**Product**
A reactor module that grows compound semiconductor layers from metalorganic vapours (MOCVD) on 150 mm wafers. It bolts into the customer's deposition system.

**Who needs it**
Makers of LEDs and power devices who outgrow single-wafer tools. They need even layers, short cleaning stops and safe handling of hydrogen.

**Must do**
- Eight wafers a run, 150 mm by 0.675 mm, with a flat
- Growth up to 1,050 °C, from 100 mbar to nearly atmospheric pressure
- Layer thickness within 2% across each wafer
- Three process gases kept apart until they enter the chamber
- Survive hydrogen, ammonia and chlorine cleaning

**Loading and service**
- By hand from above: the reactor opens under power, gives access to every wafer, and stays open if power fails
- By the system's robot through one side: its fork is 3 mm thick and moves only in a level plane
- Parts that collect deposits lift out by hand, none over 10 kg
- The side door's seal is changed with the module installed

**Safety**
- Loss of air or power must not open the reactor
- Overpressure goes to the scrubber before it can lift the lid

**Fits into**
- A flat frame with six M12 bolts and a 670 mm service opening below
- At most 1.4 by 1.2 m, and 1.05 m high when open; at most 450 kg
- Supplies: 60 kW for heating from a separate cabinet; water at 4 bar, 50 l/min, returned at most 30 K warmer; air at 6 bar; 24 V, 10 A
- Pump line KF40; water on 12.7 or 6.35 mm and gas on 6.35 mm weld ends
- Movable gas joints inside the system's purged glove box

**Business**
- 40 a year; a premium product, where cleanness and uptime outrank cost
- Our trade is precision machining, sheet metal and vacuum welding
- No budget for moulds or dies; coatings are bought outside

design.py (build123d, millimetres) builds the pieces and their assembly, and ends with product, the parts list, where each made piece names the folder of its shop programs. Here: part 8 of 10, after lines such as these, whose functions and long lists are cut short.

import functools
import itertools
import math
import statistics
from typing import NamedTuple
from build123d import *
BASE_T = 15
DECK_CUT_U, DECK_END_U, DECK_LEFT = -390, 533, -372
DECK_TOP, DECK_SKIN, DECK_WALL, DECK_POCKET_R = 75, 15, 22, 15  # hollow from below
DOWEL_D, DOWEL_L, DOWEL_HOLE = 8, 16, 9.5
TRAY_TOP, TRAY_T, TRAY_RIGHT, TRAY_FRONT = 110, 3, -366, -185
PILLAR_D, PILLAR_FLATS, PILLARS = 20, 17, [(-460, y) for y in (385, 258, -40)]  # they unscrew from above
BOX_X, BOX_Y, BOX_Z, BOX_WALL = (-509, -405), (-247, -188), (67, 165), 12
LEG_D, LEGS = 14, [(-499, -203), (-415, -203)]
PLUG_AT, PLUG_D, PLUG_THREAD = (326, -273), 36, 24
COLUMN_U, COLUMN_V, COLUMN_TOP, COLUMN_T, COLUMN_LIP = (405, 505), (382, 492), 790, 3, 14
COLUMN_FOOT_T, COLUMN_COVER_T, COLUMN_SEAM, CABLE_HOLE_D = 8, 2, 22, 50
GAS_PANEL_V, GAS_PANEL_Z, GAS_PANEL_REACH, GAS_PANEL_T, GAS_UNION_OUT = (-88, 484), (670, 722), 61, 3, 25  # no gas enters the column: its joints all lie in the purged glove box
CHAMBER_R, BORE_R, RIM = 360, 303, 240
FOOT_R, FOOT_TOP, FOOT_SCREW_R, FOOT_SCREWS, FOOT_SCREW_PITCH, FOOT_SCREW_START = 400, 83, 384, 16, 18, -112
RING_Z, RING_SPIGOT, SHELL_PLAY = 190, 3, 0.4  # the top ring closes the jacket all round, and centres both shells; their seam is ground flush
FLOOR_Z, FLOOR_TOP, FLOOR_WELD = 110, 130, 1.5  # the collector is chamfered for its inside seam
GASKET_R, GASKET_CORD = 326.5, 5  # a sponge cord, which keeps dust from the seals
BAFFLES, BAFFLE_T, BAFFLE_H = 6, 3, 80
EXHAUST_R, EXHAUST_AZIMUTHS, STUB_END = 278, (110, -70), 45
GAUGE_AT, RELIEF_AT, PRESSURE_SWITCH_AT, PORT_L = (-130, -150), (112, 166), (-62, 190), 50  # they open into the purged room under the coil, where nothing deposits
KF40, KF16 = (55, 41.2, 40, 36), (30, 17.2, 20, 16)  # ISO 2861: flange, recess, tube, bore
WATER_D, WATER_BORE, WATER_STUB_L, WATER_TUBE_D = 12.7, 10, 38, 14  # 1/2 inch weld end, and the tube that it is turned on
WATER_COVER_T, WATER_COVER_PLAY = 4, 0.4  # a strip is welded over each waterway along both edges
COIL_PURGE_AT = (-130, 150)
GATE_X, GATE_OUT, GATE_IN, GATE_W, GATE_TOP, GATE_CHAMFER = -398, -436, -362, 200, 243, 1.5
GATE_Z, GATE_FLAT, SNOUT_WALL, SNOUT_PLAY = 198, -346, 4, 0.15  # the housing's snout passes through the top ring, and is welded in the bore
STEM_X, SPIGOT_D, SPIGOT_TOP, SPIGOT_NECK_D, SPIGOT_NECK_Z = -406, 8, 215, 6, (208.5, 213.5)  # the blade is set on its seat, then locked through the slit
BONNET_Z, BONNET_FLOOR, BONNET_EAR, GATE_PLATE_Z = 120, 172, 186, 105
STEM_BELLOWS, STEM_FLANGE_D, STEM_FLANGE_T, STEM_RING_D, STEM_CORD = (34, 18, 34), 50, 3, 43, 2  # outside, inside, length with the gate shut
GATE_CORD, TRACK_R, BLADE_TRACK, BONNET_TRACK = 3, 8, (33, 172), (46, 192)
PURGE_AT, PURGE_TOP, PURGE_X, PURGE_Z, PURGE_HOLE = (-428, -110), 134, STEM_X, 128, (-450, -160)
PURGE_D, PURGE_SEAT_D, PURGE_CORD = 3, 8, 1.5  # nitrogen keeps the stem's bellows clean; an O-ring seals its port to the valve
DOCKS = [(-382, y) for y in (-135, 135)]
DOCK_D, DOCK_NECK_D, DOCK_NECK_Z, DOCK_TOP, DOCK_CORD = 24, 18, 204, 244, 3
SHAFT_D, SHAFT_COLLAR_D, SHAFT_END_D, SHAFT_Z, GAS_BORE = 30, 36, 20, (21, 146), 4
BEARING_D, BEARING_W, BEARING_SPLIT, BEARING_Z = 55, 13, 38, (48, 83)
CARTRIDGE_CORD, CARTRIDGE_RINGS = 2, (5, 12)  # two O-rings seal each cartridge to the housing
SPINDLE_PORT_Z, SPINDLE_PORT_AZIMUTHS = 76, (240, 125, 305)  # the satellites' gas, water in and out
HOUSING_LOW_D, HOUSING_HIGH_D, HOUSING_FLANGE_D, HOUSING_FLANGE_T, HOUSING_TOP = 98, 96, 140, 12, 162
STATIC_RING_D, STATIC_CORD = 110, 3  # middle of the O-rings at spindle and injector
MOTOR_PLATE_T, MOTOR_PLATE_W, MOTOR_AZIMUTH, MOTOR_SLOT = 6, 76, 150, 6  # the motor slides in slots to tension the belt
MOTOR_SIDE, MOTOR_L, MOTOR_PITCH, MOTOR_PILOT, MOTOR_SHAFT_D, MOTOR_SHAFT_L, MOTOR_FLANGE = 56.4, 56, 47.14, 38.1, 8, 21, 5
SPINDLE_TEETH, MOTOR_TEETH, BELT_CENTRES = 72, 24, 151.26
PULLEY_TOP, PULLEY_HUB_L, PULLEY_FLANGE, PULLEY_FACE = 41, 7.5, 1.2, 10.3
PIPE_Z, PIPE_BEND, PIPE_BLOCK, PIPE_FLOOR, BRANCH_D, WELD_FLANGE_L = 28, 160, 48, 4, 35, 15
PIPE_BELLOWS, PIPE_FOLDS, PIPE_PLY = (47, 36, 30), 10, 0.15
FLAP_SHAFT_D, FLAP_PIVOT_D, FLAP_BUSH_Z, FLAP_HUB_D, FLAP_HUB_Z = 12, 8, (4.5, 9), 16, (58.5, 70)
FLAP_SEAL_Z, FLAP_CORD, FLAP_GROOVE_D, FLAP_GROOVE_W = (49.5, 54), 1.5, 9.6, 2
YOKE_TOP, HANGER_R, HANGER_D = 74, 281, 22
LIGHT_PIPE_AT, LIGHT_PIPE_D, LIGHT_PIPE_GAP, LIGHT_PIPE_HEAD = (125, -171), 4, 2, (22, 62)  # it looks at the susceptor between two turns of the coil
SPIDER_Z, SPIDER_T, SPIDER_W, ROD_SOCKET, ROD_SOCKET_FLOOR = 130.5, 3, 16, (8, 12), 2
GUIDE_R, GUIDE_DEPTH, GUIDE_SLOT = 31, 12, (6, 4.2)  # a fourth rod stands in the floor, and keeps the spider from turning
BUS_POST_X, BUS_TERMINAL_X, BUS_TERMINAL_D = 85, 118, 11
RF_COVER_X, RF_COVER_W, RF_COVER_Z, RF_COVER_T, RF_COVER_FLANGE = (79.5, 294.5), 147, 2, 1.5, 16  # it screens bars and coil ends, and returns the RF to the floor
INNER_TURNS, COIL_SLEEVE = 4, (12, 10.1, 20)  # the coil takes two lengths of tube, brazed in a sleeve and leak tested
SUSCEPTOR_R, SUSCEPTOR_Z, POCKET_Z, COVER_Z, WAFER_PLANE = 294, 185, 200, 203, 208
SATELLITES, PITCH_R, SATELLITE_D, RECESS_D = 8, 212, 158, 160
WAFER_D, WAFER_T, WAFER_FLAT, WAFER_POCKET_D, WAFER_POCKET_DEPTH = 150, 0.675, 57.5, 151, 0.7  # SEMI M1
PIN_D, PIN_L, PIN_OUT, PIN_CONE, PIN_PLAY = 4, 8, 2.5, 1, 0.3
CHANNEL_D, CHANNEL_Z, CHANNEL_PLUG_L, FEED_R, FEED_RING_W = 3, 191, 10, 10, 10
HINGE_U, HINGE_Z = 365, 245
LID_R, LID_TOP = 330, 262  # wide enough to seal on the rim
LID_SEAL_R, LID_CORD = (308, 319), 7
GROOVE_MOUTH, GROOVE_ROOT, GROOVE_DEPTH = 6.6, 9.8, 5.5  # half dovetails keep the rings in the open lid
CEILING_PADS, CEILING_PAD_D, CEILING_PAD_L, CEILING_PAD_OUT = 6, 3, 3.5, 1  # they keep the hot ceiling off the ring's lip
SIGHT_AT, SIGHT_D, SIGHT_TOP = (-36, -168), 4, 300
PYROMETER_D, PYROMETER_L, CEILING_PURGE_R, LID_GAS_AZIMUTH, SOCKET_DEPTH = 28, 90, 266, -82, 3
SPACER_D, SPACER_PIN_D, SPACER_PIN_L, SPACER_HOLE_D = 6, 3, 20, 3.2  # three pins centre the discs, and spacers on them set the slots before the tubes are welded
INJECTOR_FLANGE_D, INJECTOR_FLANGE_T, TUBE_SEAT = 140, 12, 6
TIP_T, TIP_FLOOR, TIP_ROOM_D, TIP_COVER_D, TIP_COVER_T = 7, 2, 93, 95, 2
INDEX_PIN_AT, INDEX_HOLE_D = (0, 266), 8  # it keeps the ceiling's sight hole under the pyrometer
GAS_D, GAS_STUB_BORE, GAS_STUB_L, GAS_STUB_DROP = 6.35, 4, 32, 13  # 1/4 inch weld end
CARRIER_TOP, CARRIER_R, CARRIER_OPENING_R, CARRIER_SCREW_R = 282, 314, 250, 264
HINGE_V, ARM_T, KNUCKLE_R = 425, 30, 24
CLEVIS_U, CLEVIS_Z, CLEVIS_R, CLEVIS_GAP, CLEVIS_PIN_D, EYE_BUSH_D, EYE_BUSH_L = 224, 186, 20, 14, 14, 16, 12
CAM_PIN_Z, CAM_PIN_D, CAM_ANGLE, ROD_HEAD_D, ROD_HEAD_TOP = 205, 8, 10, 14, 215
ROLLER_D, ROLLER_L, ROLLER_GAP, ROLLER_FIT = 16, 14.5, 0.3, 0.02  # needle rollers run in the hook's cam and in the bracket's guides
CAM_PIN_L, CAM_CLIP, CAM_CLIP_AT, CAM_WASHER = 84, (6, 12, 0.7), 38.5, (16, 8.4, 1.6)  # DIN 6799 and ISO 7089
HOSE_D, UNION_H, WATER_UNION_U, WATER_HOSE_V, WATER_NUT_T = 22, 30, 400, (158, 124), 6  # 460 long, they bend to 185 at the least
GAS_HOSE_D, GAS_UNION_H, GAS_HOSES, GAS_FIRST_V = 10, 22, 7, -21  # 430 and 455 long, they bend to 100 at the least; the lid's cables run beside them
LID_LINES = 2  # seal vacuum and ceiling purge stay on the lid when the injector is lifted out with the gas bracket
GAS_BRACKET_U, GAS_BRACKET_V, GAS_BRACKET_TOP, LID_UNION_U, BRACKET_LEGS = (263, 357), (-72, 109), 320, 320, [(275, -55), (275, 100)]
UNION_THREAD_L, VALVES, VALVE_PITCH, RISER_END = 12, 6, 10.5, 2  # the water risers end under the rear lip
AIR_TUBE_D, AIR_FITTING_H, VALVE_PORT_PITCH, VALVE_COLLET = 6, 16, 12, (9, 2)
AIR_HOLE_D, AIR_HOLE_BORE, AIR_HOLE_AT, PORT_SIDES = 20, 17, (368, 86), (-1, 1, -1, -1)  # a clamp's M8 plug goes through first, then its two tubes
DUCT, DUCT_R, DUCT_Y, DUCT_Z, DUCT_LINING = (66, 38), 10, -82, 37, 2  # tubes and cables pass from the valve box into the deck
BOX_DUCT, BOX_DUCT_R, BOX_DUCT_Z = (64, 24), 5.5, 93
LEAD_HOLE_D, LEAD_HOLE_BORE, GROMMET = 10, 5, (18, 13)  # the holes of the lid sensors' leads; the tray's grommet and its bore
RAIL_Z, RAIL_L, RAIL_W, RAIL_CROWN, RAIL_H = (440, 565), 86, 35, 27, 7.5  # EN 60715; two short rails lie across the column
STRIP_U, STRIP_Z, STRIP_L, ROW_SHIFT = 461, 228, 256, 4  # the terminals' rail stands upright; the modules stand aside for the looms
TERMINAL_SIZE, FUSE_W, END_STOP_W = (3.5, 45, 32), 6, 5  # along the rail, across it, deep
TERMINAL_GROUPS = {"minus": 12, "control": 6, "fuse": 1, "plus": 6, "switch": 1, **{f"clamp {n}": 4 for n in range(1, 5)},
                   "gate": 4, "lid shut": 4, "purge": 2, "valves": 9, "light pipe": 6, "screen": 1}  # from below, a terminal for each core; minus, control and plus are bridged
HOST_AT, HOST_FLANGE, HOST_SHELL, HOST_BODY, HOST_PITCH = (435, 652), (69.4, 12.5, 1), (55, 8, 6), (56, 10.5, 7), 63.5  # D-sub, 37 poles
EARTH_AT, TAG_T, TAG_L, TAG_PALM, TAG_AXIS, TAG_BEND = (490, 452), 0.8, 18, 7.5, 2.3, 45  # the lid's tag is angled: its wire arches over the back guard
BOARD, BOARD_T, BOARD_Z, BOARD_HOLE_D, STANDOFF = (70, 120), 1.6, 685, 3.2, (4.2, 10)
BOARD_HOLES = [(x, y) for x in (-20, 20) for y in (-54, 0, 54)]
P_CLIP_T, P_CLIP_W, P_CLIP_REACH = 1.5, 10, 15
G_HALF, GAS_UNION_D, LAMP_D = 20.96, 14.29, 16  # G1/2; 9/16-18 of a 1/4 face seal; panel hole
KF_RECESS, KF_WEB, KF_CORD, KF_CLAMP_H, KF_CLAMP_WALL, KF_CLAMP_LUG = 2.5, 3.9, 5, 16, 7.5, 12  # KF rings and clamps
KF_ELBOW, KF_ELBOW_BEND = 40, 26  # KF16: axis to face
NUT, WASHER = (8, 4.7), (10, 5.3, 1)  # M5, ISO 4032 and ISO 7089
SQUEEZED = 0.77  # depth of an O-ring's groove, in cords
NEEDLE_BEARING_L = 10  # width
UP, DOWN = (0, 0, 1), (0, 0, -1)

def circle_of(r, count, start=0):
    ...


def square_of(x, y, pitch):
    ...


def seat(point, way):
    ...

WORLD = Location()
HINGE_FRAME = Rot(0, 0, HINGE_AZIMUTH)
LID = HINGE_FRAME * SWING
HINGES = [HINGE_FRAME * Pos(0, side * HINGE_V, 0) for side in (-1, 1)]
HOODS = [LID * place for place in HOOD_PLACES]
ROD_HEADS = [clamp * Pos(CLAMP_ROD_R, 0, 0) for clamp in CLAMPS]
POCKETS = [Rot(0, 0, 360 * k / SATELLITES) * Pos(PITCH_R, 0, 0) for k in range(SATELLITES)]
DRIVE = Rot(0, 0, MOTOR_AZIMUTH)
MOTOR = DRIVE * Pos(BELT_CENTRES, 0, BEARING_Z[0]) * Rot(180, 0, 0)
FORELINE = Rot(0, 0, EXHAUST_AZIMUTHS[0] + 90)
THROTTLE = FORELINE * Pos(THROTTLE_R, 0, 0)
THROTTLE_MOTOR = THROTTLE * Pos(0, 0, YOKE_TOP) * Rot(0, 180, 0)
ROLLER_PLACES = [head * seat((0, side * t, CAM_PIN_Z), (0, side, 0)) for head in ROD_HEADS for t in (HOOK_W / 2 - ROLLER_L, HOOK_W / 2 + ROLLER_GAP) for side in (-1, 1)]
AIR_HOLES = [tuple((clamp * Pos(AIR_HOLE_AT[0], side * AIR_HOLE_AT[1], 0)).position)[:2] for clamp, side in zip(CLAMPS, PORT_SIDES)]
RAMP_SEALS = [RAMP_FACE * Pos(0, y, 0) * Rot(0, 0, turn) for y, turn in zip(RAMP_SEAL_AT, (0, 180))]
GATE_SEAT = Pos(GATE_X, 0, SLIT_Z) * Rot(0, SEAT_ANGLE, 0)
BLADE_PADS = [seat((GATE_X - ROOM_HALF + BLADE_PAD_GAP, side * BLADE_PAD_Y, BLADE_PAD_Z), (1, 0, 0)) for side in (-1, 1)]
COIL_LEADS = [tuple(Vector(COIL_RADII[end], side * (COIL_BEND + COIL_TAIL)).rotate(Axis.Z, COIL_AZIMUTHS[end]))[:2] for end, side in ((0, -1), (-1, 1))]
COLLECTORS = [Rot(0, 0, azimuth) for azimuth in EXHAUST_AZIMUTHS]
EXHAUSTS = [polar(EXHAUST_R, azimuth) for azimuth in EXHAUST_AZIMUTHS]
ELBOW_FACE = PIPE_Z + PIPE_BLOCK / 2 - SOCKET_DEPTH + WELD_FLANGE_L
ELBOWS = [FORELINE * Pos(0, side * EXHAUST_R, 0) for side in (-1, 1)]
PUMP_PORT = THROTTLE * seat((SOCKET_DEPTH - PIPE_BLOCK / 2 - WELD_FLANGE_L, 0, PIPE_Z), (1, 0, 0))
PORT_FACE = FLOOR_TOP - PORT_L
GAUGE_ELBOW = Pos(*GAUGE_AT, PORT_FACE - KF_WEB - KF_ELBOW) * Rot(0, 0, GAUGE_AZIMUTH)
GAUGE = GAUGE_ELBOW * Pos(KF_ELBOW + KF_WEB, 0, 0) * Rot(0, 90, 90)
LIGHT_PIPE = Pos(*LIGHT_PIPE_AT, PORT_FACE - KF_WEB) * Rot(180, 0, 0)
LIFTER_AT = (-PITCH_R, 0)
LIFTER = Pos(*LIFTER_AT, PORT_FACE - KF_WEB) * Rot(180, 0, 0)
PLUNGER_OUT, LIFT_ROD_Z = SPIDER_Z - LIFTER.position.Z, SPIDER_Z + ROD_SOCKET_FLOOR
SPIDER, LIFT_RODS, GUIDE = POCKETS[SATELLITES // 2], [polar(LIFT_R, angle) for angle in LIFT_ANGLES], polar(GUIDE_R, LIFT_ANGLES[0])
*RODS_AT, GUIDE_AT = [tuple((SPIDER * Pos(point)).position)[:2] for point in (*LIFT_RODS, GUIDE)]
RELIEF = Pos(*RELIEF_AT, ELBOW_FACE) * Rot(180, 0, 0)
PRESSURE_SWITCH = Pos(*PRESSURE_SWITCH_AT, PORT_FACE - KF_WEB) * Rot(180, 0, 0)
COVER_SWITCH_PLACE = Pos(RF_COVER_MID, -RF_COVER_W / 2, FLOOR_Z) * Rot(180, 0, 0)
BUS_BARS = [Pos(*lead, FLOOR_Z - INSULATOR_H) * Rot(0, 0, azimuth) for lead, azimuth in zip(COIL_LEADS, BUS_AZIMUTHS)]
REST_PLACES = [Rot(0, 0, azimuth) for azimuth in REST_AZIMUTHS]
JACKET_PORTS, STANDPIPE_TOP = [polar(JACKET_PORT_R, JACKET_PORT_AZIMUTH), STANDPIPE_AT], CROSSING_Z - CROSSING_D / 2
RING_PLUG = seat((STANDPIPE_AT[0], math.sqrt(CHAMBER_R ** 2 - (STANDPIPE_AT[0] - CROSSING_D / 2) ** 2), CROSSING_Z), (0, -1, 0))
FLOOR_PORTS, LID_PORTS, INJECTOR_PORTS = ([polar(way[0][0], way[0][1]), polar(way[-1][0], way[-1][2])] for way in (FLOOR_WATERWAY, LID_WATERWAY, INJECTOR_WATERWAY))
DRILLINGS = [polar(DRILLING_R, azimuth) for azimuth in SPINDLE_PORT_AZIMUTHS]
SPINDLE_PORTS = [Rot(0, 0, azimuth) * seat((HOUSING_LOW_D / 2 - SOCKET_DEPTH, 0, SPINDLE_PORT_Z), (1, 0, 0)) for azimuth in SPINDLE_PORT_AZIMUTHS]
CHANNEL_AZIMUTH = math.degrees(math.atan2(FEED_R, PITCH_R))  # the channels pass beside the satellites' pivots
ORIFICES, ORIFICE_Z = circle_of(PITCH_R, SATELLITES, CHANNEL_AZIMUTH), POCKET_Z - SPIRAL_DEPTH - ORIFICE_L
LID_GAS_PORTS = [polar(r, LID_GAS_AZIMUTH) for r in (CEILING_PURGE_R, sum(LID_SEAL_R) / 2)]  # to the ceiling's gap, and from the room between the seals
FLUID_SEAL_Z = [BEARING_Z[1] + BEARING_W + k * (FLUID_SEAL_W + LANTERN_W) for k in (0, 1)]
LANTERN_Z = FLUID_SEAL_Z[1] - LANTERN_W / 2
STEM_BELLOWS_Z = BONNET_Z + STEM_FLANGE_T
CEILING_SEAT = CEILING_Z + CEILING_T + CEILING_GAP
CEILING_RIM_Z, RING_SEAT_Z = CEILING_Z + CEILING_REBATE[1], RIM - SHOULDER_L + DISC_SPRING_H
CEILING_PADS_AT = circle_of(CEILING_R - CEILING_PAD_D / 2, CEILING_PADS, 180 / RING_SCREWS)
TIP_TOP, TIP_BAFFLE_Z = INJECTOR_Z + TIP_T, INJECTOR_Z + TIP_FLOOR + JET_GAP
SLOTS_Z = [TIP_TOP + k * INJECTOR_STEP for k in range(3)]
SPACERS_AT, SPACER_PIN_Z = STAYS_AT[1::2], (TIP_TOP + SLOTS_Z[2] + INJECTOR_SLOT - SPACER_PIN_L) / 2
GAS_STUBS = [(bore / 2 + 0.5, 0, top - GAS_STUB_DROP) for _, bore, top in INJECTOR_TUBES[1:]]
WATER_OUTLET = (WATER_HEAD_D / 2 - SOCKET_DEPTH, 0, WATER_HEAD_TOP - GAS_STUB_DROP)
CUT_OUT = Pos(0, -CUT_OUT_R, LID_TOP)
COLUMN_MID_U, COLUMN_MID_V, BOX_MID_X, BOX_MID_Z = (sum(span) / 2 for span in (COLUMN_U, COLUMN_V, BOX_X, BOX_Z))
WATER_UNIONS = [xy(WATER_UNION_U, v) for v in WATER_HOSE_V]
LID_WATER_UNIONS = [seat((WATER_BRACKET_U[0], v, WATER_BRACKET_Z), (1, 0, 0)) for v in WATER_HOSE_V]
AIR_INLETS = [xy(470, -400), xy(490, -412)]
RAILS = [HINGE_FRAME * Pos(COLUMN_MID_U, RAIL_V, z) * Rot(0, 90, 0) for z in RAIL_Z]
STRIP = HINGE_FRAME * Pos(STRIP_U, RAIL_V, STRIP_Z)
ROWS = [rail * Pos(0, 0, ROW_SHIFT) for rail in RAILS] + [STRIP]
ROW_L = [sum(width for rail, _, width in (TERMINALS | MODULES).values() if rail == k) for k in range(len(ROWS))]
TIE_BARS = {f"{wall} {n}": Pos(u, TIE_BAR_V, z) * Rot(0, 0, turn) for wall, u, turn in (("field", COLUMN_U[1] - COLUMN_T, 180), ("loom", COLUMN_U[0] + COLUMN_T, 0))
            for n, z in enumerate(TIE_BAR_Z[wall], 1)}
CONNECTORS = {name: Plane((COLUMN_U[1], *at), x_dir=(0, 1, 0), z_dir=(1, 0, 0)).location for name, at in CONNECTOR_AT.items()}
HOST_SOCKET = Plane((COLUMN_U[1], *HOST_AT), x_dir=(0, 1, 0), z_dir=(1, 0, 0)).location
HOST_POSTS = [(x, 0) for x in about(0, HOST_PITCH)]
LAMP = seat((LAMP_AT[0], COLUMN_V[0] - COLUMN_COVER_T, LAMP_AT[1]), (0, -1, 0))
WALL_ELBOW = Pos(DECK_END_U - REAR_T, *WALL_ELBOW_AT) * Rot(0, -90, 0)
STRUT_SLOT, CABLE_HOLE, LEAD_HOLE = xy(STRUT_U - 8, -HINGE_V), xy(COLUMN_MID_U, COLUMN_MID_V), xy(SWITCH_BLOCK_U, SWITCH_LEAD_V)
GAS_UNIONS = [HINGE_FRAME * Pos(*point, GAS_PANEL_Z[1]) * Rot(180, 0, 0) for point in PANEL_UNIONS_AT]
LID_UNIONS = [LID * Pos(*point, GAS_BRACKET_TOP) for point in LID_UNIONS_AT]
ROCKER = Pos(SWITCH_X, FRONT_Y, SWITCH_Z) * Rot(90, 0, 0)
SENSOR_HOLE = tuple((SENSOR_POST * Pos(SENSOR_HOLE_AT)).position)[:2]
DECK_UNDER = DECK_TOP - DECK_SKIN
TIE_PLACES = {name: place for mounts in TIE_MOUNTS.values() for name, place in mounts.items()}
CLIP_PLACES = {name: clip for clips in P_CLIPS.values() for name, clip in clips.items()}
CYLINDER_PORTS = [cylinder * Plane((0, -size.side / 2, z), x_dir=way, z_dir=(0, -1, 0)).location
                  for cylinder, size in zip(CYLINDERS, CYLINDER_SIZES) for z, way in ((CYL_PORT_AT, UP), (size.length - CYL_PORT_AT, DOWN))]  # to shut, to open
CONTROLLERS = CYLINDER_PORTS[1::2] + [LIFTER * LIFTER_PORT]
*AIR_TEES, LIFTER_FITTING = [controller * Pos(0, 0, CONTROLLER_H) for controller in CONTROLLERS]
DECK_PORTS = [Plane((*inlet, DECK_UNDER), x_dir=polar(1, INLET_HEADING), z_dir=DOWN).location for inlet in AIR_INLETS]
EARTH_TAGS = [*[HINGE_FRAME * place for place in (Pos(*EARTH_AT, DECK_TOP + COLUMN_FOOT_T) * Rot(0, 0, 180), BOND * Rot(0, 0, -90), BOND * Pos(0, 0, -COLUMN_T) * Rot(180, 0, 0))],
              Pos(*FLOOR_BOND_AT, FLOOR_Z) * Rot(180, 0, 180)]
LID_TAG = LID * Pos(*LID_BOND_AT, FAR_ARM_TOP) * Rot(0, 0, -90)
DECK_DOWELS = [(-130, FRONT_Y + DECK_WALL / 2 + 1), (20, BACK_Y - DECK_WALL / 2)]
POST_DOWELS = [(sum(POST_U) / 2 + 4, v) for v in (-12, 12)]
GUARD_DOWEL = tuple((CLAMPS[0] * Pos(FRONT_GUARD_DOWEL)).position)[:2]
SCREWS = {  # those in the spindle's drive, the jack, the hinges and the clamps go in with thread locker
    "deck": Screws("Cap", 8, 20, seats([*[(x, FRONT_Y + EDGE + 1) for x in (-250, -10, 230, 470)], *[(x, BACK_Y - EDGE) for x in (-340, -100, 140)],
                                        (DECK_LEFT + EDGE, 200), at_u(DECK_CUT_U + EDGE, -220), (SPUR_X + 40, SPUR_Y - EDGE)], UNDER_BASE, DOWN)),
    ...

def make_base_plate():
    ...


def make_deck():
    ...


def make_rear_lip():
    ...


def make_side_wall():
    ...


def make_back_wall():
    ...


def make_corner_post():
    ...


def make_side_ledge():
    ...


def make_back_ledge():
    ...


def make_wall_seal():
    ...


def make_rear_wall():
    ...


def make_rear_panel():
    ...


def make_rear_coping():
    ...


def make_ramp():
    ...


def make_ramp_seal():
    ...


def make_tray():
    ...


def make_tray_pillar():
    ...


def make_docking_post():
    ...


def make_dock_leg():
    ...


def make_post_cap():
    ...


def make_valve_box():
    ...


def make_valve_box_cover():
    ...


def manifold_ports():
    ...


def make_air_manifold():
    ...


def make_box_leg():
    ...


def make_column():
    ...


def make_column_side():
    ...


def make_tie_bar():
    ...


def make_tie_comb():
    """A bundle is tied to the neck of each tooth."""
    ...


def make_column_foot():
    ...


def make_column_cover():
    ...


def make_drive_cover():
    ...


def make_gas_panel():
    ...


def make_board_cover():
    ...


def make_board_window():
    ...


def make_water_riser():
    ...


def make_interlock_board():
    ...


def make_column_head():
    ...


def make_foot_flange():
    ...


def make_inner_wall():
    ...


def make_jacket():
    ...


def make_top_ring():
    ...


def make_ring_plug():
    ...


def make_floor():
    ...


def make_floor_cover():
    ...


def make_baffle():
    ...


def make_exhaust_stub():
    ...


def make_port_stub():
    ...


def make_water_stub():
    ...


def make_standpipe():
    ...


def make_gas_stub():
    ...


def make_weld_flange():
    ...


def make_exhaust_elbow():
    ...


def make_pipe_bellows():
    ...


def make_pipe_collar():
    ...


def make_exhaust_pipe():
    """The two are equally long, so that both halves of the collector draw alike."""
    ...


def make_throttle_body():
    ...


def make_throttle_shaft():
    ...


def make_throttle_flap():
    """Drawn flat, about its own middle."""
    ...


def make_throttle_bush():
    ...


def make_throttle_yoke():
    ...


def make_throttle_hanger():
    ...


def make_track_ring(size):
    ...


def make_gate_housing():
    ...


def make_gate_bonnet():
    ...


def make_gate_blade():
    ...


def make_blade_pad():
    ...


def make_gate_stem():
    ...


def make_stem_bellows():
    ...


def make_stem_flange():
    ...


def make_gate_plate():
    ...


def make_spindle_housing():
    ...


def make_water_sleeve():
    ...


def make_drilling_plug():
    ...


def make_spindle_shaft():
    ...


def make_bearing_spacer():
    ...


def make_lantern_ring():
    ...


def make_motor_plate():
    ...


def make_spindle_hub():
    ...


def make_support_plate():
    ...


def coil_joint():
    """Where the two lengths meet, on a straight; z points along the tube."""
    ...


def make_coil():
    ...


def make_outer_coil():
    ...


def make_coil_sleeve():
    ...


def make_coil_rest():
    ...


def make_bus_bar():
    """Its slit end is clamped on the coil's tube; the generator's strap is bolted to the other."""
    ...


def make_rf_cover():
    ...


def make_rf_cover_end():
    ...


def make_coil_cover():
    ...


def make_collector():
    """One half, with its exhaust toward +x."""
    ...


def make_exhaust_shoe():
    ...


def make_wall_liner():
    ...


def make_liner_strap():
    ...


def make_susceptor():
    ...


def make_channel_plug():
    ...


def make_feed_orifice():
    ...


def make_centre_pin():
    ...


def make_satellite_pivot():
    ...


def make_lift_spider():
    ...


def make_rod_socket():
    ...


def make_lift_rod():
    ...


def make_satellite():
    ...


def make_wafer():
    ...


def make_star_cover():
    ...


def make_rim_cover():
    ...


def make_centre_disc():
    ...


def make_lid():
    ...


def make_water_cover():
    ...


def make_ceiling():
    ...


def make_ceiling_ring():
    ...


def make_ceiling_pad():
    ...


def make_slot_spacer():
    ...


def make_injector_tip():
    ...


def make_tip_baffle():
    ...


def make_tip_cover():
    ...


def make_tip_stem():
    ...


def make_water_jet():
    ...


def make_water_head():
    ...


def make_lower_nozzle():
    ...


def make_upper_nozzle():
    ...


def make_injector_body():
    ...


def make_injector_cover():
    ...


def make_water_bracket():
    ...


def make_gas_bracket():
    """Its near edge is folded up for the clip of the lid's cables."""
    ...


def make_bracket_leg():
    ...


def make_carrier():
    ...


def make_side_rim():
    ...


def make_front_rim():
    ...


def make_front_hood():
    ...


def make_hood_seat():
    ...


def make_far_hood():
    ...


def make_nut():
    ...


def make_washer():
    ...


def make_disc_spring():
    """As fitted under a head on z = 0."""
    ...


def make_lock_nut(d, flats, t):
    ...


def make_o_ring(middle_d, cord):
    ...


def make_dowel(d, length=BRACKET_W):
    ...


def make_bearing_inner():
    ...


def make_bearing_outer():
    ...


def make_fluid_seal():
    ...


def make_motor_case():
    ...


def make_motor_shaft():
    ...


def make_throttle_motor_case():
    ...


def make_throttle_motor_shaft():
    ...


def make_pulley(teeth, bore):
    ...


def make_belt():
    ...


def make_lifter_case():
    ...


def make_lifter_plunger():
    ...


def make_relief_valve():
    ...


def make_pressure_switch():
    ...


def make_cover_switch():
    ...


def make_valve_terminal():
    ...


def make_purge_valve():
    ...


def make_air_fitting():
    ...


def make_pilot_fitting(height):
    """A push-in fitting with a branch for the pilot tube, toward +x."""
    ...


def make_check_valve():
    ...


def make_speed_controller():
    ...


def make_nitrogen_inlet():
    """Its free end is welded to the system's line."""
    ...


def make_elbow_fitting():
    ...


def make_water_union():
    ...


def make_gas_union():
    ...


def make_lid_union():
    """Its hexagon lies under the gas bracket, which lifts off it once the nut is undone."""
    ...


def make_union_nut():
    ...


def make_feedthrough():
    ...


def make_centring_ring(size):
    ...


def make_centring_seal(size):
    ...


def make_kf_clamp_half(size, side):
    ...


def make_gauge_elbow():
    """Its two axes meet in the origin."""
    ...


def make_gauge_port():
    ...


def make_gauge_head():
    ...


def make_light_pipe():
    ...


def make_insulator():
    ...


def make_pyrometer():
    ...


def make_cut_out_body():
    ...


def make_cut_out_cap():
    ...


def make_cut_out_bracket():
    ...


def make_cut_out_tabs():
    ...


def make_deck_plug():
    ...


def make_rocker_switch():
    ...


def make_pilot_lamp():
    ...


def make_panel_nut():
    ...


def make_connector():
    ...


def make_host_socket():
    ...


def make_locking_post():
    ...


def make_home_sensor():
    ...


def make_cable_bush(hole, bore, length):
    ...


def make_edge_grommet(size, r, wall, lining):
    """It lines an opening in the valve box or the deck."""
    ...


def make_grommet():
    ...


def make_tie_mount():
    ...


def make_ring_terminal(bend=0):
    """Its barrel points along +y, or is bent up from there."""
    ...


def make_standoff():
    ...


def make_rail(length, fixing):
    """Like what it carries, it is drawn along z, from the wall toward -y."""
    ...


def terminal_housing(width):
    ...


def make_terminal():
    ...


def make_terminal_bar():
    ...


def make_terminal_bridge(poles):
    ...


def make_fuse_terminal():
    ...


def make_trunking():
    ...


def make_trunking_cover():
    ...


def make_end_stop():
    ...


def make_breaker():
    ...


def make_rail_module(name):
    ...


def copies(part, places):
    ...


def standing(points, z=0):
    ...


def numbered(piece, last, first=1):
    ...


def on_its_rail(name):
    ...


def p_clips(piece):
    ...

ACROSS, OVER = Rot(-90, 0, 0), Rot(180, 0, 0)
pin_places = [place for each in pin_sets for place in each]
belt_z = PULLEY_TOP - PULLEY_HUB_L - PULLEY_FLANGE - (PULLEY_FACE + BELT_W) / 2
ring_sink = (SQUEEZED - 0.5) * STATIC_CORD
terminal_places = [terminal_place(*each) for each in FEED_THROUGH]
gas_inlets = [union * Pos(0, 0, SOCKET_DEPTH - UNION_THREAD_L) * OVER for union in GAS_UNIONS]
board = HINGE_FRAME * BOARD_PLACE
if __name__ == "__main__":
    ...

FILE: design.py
    dowel_places = standing(DECK_DOWELS, BASE_T - DOWEL_L / 2) + [hinge * place for hinge in HINGES for place in standing(POST_DOWELS, DECK_TOP - DOWEL_L / 2)]
    dowel_places += standing([GUARD_DOWEL], DECK_TOP - DOWEL_L / 2 - 1)
    baffle_places = [Rot(0, 0, 360 * k / BAFFLES) * Pos(0, 0, z) for k, z in enumerate((FOOT_TOP, FOOT_TOP, RING_Z - RING_SPIGOT - BAFFLE_H) * 2)]
    plug_places = [seat((*point, CHANNEL_Z), (*point, 0)) for point in circle_of(SUSCEPTOR_R - CHANNEL_PLUG_L - 0.2, SATELLITES, CHANNEL_AZIMUTH)]
    drilling_plugs = [Rot(0, 0, SPINDLE_PORT_AZIMUTHS[0]) * seat((HOUSING_HIGH_D / 2 - 1.2, 0, LANTERN_Z), (-1, 0, 0)), *standing(DRILLINGS, BEARING_Z[0])]
    bush_places = [LID * seat((HINGE_U, side * HINGE_V + way * ARM_T / 2, HINGE_Z), (0, way, 0)) for side in (-1, 1) for way in (-1, 1)]
    lid_stubs = [LID * place for place in standing(LID_PORTS, LID_TOP - WATER_COVER_T)]
    sight = LID * Pos(*SIGHT_AT, SIGHT_TOP + KF_WEB / 2)
    gas_stubs = [LID * seat(point, (1, 0, 0)) for point in GAS_STUBS] + [LID * place for place in standing(LID_GAS_PORTS, LID_TOP - SOCKET_DEPTH)]
    floor_stubs = [Pos(*COIL_PURGE_AT, FLOOR_Z + SOCKET_DEPTH - GAS_STUB_L), SPINDLE_PORTS[0]]
    injector_cover = LID * Pos(0, 0, LID_TOP + INJECTOR_FLANGE_T - WATER_COVER_T)
    body_stubs, body_stub_names = [injector_cover * Pos(port) for port in INJECTOR_PORTS], numbered("Gas stub", 12 + GAS_HOSES, 11 + GAS_HOSES)
    water_unions = [LID * union for union in LID_WATER_UNIONS]
    water_outlet = LID * seat(WATER_OUTLET, (1, 0, 0))
    spindle_stubs = SPINDLE_PORTS[1:]
    small_joints = [sight, GAUGE_ELBOW * Pos(0, 0, KF_ELBOW + KF_WEB / 2) * Rot(0, 0, 180), GAUGE * Pos(0, 0, -KF_WEB / 2), LIGHT_PIPE * Pos(0, 0, -KF_WEB / 2),
                    LIFTER * Pos(0, 0, -KF_WEB / 2) * Rot(0, 0, 70), PRESSURE_SWITCH * Pos(0, 0, -KF_WEB / 2) * Rot(0, 0, 70)]
    exhaust_joints = [elbow * Pos(0, 0, ELBOW_FACE + KF_WEB / 2) * turn for elbow, turn in zip(ELBOWS, (Rot(0, 0, 180), Rot(0, 180, 0)))] + [RELIEF * Pos(0, 0, -KF_WEB / 2) * Rot(0, 0, 180)]
    motor_washers = [DRIVE * place for place in standing(square_of(BELT_CENTRES, 0, MOTOR_PITCH), BEARING_Z[0] - MOTOR_PLATE_T - WASHER[2])]
    sockets = {name: HINGE_FRAME * place for name, place in CONNECTORS.items()}
    bridges = {"plus": "Terminal bridge-1", "control": "Terminal bridge-2", "minus": "Minus bridge-1"}
    clip_nuts = [CLIP_PLACES[name][0] * Pos(P_CLIP_REACH, 0, -GAS_PANEL_T) * OVER for name in ("lid clip", "panel clip")]
    clevis = LID * Pos(CLEVIS_U, -HINGE_V - ARM_T / 2, CLEVIS_Z) * ACROSS
    needle_places = [roller * Pos(0, 0, (ROLLER_L - NEEDLE_BEARING_L) / 2) for roller in ROLLER_PLACES]
    pin_ends = [head * Plane((0, side * CAM_CLIP_AT, CAM_PIN_Z), x_dir=DOWN, z_dir=(0, side, 0)).location for head in ROD_HEADS for side in (-1, 1)]

    assembly = Compound(children=[
        WORLD * make_base_plate(),  # Base plate-1
        WORLD * make_deck(),  # Deck-1
        WORLD * make_rear_lip(),  # Rear lip-1
        WORLD * make_side_wall(),  # Side wall-1
        WORLD * make_back_wall(),  # Back wall-1
        WORLD * make_corner_post(),  # Corner post-1
        WORLD * make_side_ledge(),  # Side ledge-1
        WORLD * make_back_ledge(),  # Back ledge-1
        WORLD * make_wall_seal(),  # Wall seal-1
        HINGE_FRAME * make_rear_wall(),  # Rear wall-1
        *copies(make_elbow_fitting(), [HINGE_FRAME * WALL_ELBOW, *DECK_PORTS]),  # Elbow fitting
        HINGE_FRAME * make_rear_panel(),  # Rear panel-1
        HINGE_FRAME * make_rear_coping(),  # Rear coping-1
        WORLD * make_ramp(),  # Ramp-1
        *copies(make_ramp_seal(), RAMP_SEALS),  # Ramp seal
        WORLD * make_tray(),  # Tray-1
        *copies(make_tray_pillar(), standing(PILLARS)),  # Tray pillar
        *copies(make_docking_post(), standing(DOCKS)),  # Docking post
        *copies(make_dock_leg(), standing(DOCKS, BASE_T)),  # Dock leg
        *copies(make_post_cap(), standing(DOCKS)),  # Post cap
        *copies(make_o_ring(DOCK_NECK_D - 0.5 + DOCK_CORD, DOCK_CORD), standing(DOCKS, DOCK_NECK_Z + DOCK_CORD / 2)),  # Post ring
        WORLD * make_valve_box(),  # Valve box-1
        WORLD * make_valve_box_cover(),  # Valve box cover-1
        *copies(make_box_leg(), standing(LEGS)),  # Box leg
        WORLD * make_air_manifold(),  # Air manifold-1
        WORLD * make_valve_terminal(),  # Valve terminal-1
        Pos(*PLUG_AT, DECK_TOP - 3) * make_deck_plug(),  # Deck plug-1
        ROCKER * make_rocker_switch(),  # Rocker switch-1
        *copies(make_air_fitting(), standing(AIR_INLETS[:1], DECK_TOP) + [LIFTER_FITTING] + manifold_ports()),  # Air fitting
        Pos(*AIR_INLETS[1], DECK_TOP) * make_nitrogen_inlet(),  # Nitrogen inlet-1
        *copies(make_check_valve(), CYLINDER_PORTS[::2]),  # Check valve
        *copies(make_speed_controller(), CONTROLLERS),  # Speed controller

        *copies(make_pilot_fitting(AIR_FITTING_H), AIR_TEES),  # Air tee
        *copies(make_water_union(), standing(WATER_UNIONS, DECK_TOP) + water_unions),  # Water union
        *copies(make_lock_nut(G_HALF, 27, WATER_NUT_T), [union * Pos(0, 0, -GAS_PANEL_T) * OVER for union in water_unions]),  # Water nut
        *copies(make_water_riser(), standing(WATER_UNIONS, RISER_END)),  # Water riser
        *copies(make_dowel(DOWEL_D, DOWEL_L), dowel_places),  # Dowel
        *p_clips("Cable clip"),  # Cable clip
        *p_clips("Cable clip 12"),  # Cable clip 12
        *p_clips("Cable clip 10"),  # Cable clip 10
        *p_clips("Cable clip 8"),  # Cable clip 8
        *copies(make_tie_mount(), TIE_PLACES.values()),  # Tie mount
        Pos(*PURGE_HOLE, TRAY_TOP) * make_grommet(),  # Grommet-1
        Pos(*LEAD_HOLE, DECK_TOP) * make_cable_bush(LEAD_HOLE_D, LEAD_HOLE_BORE, DECK_SKIN),  # Lead grommet-1
        Pos(*SENSOR_HOLE, FOOT_TOP) * make_cable_bush(LEAD_HOLE_D, LEAD_HOLE_BORE, FOOT_TOP - DECK_UNDER),  # Sensor grommet-1
        *copies(make_cable_bush(AIR_HOLE_D, AIR_HOLE_BORE, FOOT_TOP - DECK_UNDER), standing(AIR_HOLES, FOOT_TOP)),  # Clamp grommet
        Pos(BOX_MID_X, BOX_Y[1], BOX_DUCT_Z) * Rot(-90, 0, 0) * make_edge_grommet(BOX_DUCT, BOX_DUCT_R, BOX_WALL, 1),  # Edge grommet-1
        Pos(DECK_LEFT, DUCT_Y, DUCT_Z) * Rot(90, -90, 0) * make_edge_grommet(DUCT, DUCT_R, DECK_WALL, DUCT_LINING),  # Duct grommet-1
        Pos(*CABLE_HOLE, DECK_TOP + COLUMN_FOOT_T) * make_cable_bush(CABLE_HOLE_D, CABLE_HOLE_D - 6, COLUMN_FOOT_T + DECK_SKIN),  # Column grommet-1
        HINGE_FRAME * make_column(),  # Column-1
        HINGE_FRAME * make_column_side(),  # Column side-1
        HINGE_FRAME * make_column_foot(),  # Column foot-1
        HINGE_FRAME * make_column_cover(),  # Column cover-1
        HINGE_FRAME * make_drive_cover(),  # Drive cover-1
        HINGE_FRAME * make_gas_panel(),  # Gas panel-1
        HINGE_FRAME * make_board_cover(),  # Board cover-1
        HINGE_FRAME * make_board_window(),  # Board window-1
        board * make_interlock_board(),  # Interlock board-1
        *copies(make_standoff(), [board * place for place in standing(BOARD_HOLES, -STANDOFF[1])]),  # Standoff
        *copies(make_ring_terminal(), EARTH_TAGS),  # Earth tag
        *copies(make_ring_terminal(TAG_BEND), [LID_TAG]),  # Angled earth tag
        HINGE_FRAME * make_column_head(),  # Column head-1
        *copies(make_gas_union(), GAS_UNIONS + LID_UNIONS[LID_LINES:]),  # Gas union
        *copies(make_lid_union(), LID_UNIONS[:LID_LINES]),  # Lid union
        *copies(make_union_nut(), GAS_UNIONS + [union * Pos(0, 0, -GAS_PANEL_T) * OVER for union in LID_UNIONS[:LID_LINES]] + LID_UNIONS[LID_LINES:]),  # Union nut
        HINGE_FRAME * LAMP * make_pilot_lamp(),  # Pilot lamp-1
        sockets["Connector"] * make_connector(),  # Connector-1
        sockets["Cut-out socket"] * make_connector(),  # Cut-out socket-1
        sockets["Pyrometer socket"] * make_connector(),  # Pyrometer socket-1
        sockets["Analogue socket"] * make_connector(),  # Analogue socket-1
        HINGE_FRAME * HOST_SOCKET * make_host_socket(),  # Host socket-1
        *copies(make_locking_post(), [HINGE_FRAME * HOST_SOCKET * place for place in standing(HOST_POSTS, HOST_FLANGE[2])]),  # Locking post
        *copies(make_panel_nut(), [socket * Pos(0, 0, -COLUMN_T) for socket in sockets.values()] + [HINGE_FRAME * LAMP * Pos(0, 0, -COLUMN_COVER_T)]),  # Panel nut
        *copies(make_tie_bar(), [HINGE_FRAME * place for place in TIE_BARS.values()]),  # Tie bar
        *copies(make_tie_comb(), [HINGE_FRAME * place for place in TIE_BARS.values()]),  # Tie comb
        HINGE_FRAME * make_trunking(),  # Wiring duct-1
        HINGE_FRAME * make_trunking_cover(),  # Wiring duct cover-1
        *copies(make_rail(RAIL_L, "rail"), RAILS),  # Rail
        STRIP * make_rail(STRIP_L, "terminal rail"),  # Terminal rail-1
        *copies(make_end_stop(), [row * Pos(0, 0, side * (length + END_STOP_W) / 2) for row, length in zip(ROWS, ROW_L) for side in (-1, 1)]),  # End stop
        *copies(make_terminal(), terminal_places),  # Terminal
        *copies(make_terminal_bar(), terminal_places),  # Terminal bar
        *copies(make_terminal_bridge(TERMINAL_GROUPS["plus"]), [on_its_rail("plus"), on_its_rail("control")]),  # Terminal bridge
        on_its_rail("minus") * make_terminal_bridge(TERMINAL_GROUPS["minus"]),  # Minus bridge-1
        on_its_rail("fuse") * make_fuse_terminal(),  # Fuse terminal-1
        on_its_rail("screen") * terminal_housing(TERMINAL_SIZE[0]),  # Earth terminal-1
        on_its_rail("Breaker") * make_breaker(),  # Breaker-1
        on_its_rail("Jack drive") * make_rail_module("Jack drive"),  # Jack drive-1
        on_its_rail("Stepper drive") * make_rail_module("Stepper drive"),  # Stepper drive-1
        on_its_rail("Pressure controller") * make_rail_module("Pressure controller"),  # Pressure controller-1
        on_its_rail("Safety controller") * make_rail_module("Safety controller"),  # Safety controller-1
        on_its_rail("Safety outputs") * make_rail_module("Safety outputs"),  # Safety outputs-1

        WORLD * make_foot_flange(),  # Foot flange-1
        WORLD * make_inner_wall(),  # Inner wall-1
        WORLD * make_jacket(),  # Jacket-1
        WORLD * make_top_ring(),  # Top ring-1
        RING_PLUG * make_ring_plug(),  # Ring plug-1
        WORLD * make_floor(),  # Floor-1
        WORLD * make_floor_cover(),  # Floor cover-1
        *copies(make_baffle(), baffle_places),  # Baffle
        *copies(make_exhaust_stub(), standing([*EXHAUSTS, RELIEF_AT], ELBOW_FACE + KF_WEB)),  # Exhaust stub
        *copies(make_port_stub(), [Pos(*GAUGE_AT, PORT_FACE), LID * Pos(*SIGHT_AT, SIGHT_TOP) * OVER, *standing([LIGHT_PIPE_AT, LIFTER_AT, PRESSURE_SWITCH_AT], PORT_FACE)]),  # Port stub
        *copies(make_water_stub(), [Pos(*JACKET_PORTS[0], STUB_END), *lid_stubs, *standing(FLOOR_PORTS, FLOOR_Z + WATER_COVER_T - WATER_STUB_L)]),  # Water stub
        Pos(*JACKET_PORTS[1], STUB_END) * make_standpipe(),  # Standpipe-1
        Pos(0, 0, RIM - 0.3 * GASKET_CORD) * make_o_ring(2 * GASKET_R, GASKET_CORD),  # Rim gasket-1

        *copies(make_exhaust_elbow(), ELBOWS),  # Exhaust elbow
        *copies(make_pipe_bellows(), [elbow * seat((PIPE_BLOCK / 2, 0, PIPE_Z), (1, 0, 0)) for elbow in ELBOWS]),  # Pipe bellows
        *copies(make_pipe_collar(), [elbow * seat((PIPE_BLOCK / 2 + PIPE_BELLOWS[2], 0, PIPE_Z), (1, 0, 0)) for elbow in ELBOWS]),  # Pipe collar
        *copies(make_weld_flange(), [elbow * Pos(0, 0, ELBOW_FACE) * OVER for elbow in ELBOWS] + [PUMP_PORT]),  # Weld flange
        *copies(make_exhaust_pipe(), [FORELINE * Pos(0, 0, PIPE_Z) * turn for turn in (OVER, WORLD)]),  # Exhaust pipe
        *copies(make_centring_ring(KF40), exhaust_joints),  # Exhaust ring
        *copies(make_centring_seal(KF40), exhaust_joints),  # Exhaust seal
        *copies(make_kf_clamp_half(KF40, 1), exhaust_joints),  # Exhaust clamp back
        *copies(make_kf_clamp_half(KF40, -1), exhaust_joints),  # Exhaust clamp front
        THROTTLE * make_throttle_body(),  # Throttle body-1
        THROTTLE * Pos(0, 0, FLAP_BUSH_Z[0]) * make_throttle_bush(),  # Throttle bush-1
        THROTTLE * make_throttle_shaft(),  # Throttle shaft-1
        *copies(make_o_ring((FLAP_GROOVE_D + FLAP_SHAFT_D) / 2, FLAP_CORD), [THROTTLE * Pos(0, 0, z) for z in FLAP_SEAL_Z]),  # Throttle seal
        THROTTLE * Pos(0, 0, PIPE_Z) * Rot(0, 90, 0) * make_throttle_flap(),  # Throttle flap-1
        THROTTLE * make_throttle_yoke(),  # Throttle yoke-1
        FORELINE * Pos(HANGER_R, 0, YOKE_TOP) * make_throttle_hanger(),  # Throttle hanger-1
        THROTTLE_MOTOR * make_throttle_motor_case(),  # Throttle motor case-1
        THROTTLE_MOTOR * make_throttle_motor_shaft(),  # Throttle motor shaft-1
        GAUGE_ELBOW * make_gauge_elbow(),  # Gauge elbow-1
        GAUGE * make_gauge_port(),  # Gauge port-1
        GAUGE * make_gauge_head(),  # Gauge head-1
        LIGHT_PIPE * make_light_pipe(),  # Light pipe-1
        LIFTER * make_lifter_case(),  # Lifter case-1
        LIFTER * make_lifter_plunger(),  # Lifter plunger-1
        SPIDER * make_lift_spider(),  # Lift spider-1
        *copies(make_rod_socket(), standing(RODS_AT, SPIDER_Z)),  # Rod socket
        *copies(make_lift_rod(), standing(RODS_AT, LIFT_ROD_Z) + standing([GUIDE_AT], FLOOR_TOP - GUIDE_DEPTH)),  # Lift rod
        RELIEF * make_relief_valve(),  # Relief valve-1
        PRESSURE_SWITCH * make_pressure_switch(),  # Pressure switch-1

        WORLD * make_gate_housing(),  # Gate housing-1
        WORLD * make_gate_bonnet(),  # Gate bonnet-1
        WORLD * make_gate_blade(),  # Gate blade-1
        *copies(make_blade_pad(), BLADE_PADS),  # Blade pad
        Pos(STEM_X, 0, 0) * make_gate_stem(),  # Gate stem-1
        Pos(STEM_X, 0, STEM_BELLOWS_Z) * make_stem_bellows(),  # Stem bellows-1
        Pos(STEM_X, 0, BONNET_Z) * make_stem_flange(),  # Stem flange-1
        Pos(STEM_X, 0, STEM_BELLOWS_Z + (SQUEEZED - 0.5) * STEM_CORD) * make_o_ring(STEM_RING_D, STEM_CORD),  # Stem seal-1
        WORLD * make_gate_plate(),  # Gate plate-1
        GATE_SEAT * make_track_ring(BLADE_TRACK),  # Gate seal-1
        Pos(GATE_X, 0, GATE_Z) * make_track_ring(BONNET_TRACK),  # Bonnet seal-1
        WORLD * make_purge_valve(),  # Purge valve-1
        seat((PURGE_X, (SQUEEZED - 0.5) * PURGE_CORD - GATE_W / 2, PURGE_Z), (0, 1, 0)) * make_o_ring(PURGE_SEAT_D - PURGE_CORD, PURGE_CORD),  # Purge seal-1
        Pos(*PURGE_AT, PURGE_TOP) * make_air_fitting(),  # Purge fitting-1

        WORLD * make_spindle_housing(),  # Spindle housing-1
        WORLD * make_water_sleeve(),  # Water sleeve-1
        *copies(make_drilling_plug(), drilling_plugs),  # Drilling plug
        WORLD * make_spindle_shaft(),  # Spindle shaft-1
        *copies(make_bearing_inner(), [Pos(0, 0, z) for z in BEARING_Z]),  # Bearing inner
        *copies(make_bearing_outer(), [Pos(0, 0, z) for z in BEARING_Z]),  # Bearing outer
        WORLD * make_bearing_spacer(),  # Bearing spacer-1
        *copies(make_fluid_seal(), [Pos(0, 0, z) for z in FLUID_SEAL_Z]),  # Fluid seal
        *copies(make_o_ring(BEARING_D - SQUEEZED * CARTRIDGE_CORD, CARTRIDGE_CORD), [Pos(0, 0, z + groove) for z in FLUID_SEAL_Z for groove in CARTRIDGE_RINGS]),  # Cartridge seal
        WORLD * make_lantern_ring(),  # Lantern ring-1
        *copies(make_o_ring(STATIC_RING_D, STATIC_CORD), [Pos(0, 0, FLOOR_Z + ring_sink), LID * Pos(0, 0, LID_TOP - ring_sink)]),  # Flange seal
        DRIVE * make_motor_plate(),  # Motor plate-1
        DRIVE * make_home_sensor(),  # Home sensor-1
        MOTOR * make_motor_case(),  # Motor case-1
        MOTOR * make_motor_shaft(),  # Motor shaft-1
        *copies(make_washer(), motor_washers),  # Washer M5
        *copies(make_nut(), [washer * Pos(0, 0, -NUT[1]) for washer in motor_washers] + [EARTH_TAGS[2] * Pos(0, 0, TAG_T)] + clip_nuts),  # Nut M5
        Pos(0, 0, PULLEY_TOP) * OVER * make_pulley(SPINDLE_TEETH, SHAFT_END_D),  # Spindle pulley-1
        DRIVE * Pos(BELT_CENTRES, 0, PULLEY_TOP) * OVER * make_pulley(MOTOR_TEETH, MOTOR_SHAFT_D),  # Motor pulley-1
        DRIVE * Pos(0, 0, belt_z) * make_belt(),  # Belt-1
        WORLD * make_spindle_hub(),  # Spindle hub-1
        WORLD * make_support_plate(),  # Support plate-1

        WORLD * make_coil(),  # Coil-1
        WORLD * make_outer_coil(),  # Outer coil-1
        coil_joint() * Pos(0, 0, -COIL_SLEEVE[2] / 2) * make_coil_sleeve(),  # Coil sleeve-1
        *copies(make_coil_rest(), REST_PLACES),  # Coil rest
        *copies(make_feedthrough(), standing(COIL_LEADS)),  # Feedthrough
        *copies(make_bus_bar(), BUS_BARS),  # Bus bar
        *copies(make_insulator(), [bar * Pos(BUS_POST_X, 0, 0) for bar in BUS_BARS]),  # Insulator
        WORLD * make_rf_cover(),  # RF cover-1
        *copies(make_rf_cover_end(), [Pos(x, 0, 0) for x in (RF_COVER_X[0], RF_COVER_X[1] - RF_COVER_T)]),  # RF cover end
        COVER_SWITCH_PLACE * make_cover_switch(),  # Cover switch-1
        WORLD * make_coil_cover(),  # Coil cover-1
        *copies(make_collector(), COLLECTORS),  # Collector
        *copies(make_exhaust_shoe(), COLLECTORS),  # Exhaust shoe
        WORLD * make_wall_liner(),  # Wall liner-1
        WORLD * make_liner_strap(),  # Liner strap-1
        WORLD * make_susceptor(),  # Susceptor-1
        *copies(make_channel_plug(), plug_places),  # Channel plug
        *copies(make_feed_orifice(), standing(ORIFICES, ORIFICE_Z)),  # Feed orifice
        *copies(make_centre_pin(), pin_places),  # Centre pin
        *copies(make_satellite(), POCKETS),  # Satellite
        *copies(make_satellite_pivot(), POCKETS),  # Satellite pivot
        *copies(make_wafer(), [pocket * Pos(0, 0, WAFER_PLANE - WAFER_POCKET_DEPTH) for pocket in POCKETS]),  # Wafer
        WORLD * make_star_cover(),  # Star cover-1
        *copies(make_rim_cover(), [Rot(0, 0, 360 * (k + 0.5) / SATELLITES) for k in range(SATELLITES)]),  # Rim cover
        WORLD * make_centre_disc(),  # Centre disc-1

        LID * make_lid(),  # Lid-1
        LID * make_water_cover(),  # Water cover-1
        LID * Pos(0, 0, RIM + GROOVE_DEPTH - LID_CORD / 2) * make_o_ring(2 * LID_SEAL_R[0], LID_CORD),  # Inner lid seal-1
        LID * Pos(0, 0, RIM + GROOVE_DEPTH - LID_CORD / 2) * make_o_ring(2 * LID_SEAL_R[1], LID_CORD),  # Outer lid seal-1
        LID * make_ceiling(),  # Ceiling-1

        LID * Pos(*INDEX_PIN_AT, CEILING_SEAT - PIN_L / 2) * make_dowel(PIN_D, PIN_L),  # Index pin-1
        LID * make_ceiling_ring(),  # Ceiling ring-1
        *copies(make_ceiling_pad(), [LID * place for place in standing(CEILING_PADS_AT, CEILING_RIM_Z - CEILING_PAD_L)]),  # Ceiling pad
        *copies(make_disc_spring(), [LID * place for place in SCREWS["ceiling ring"].seats]),  # Disc spring
        LID * make_injector_body(),  # Injector body-1
        injector_cover * make_injector_cover(),  # Injector cover-1
        *copies(make_dowel(SPACER_PIN_D, SPACER_PIN_L), [LID * place for place in standing(SPACERS_AT, SPACER_PIN_Z)]),  # Spacer pin
        *copies(make_slot_spacer(), [LID * place for z in SLOTS_Z[::-1] for place in standing(SPACERS_AT, z)]),  # Slot spacer
        LID * make_upper_nozzle(),  # Upper nozzle-1
        LID * make_lower_nozzle(),  # Lower nozzle-1
        LID * make_injector_tip(),  # Injector tip-1
        LID * Pos(0, 0, TIP_TOP - TIP_COVER_T) * make_tip_cover(),  # Tip cover-1
        LID * make_tip_stem(),  # Tip stem-1
        LID * Pos(0, 0, TIP_BAFFLE_Z) * make_tip_baffle(),  # Tip baffle-1
        LID * make_water_head(),  # Water head-1
        LID * Pos(0, 0, TIP_BAFFLE_Z) * make_water_jet(),  # Water jet-1
        LID * CUT_OUT * make_cut_out_body(),  # Cut-out body-1
        LID * CUT_OUT * make_cut_out_cap(),  # Cut-out cap-1
        LID * CUT_OUT * make_cut_out_bracket(),  # Cut-out bracket-1
        LID * CUT_OUT * make_cut_out_tabs(),  # Cut-out tabs-1
        *copies(make_gas_stub(), gas_stubs + floor_stubs + [water_outlet] + spindle_stubs + gas_inlets + body_stubs),  # Gas stub
        *copies(make_centring_ring(KF16), small_joints),  # Centring ring
        *copies(make_centring_seal(KF16), small_joints),  # Centring seal
        *copies(make_kf_clamp_half(KF16, 1), small_joints),  # KF clamp back
        *copies(make_kf_clamp_half(KF16, -1), small_joints),  # KF clamp front
        sight * Pos(0, 0, KF_WEB / 2) * make_pyrometer(),  # Pyrometer-1
        LID * make_carrier(),  # Carrier-1
        LID * make_water_bracket(),  # Water bracket-1
        LID * make_gas_bracket(),  # Gas bracket-1
        *copies(make_bracket_leg(), [LID * place for place in standing(BRACKET_LEGS, CARRIER_TOP)]),  # Bracket leg
        LID * make_side_rim(),  # Side rim-1
        LID * make_front_rim(),  # Front rim-1
        HOODS[0] * make_front_hood(),  # Front hood-1
        HOODS[0] * make_hood_seat(),  # Hood seat-1
        HOODS[1] * make_far_hood(),  # Far hood-1
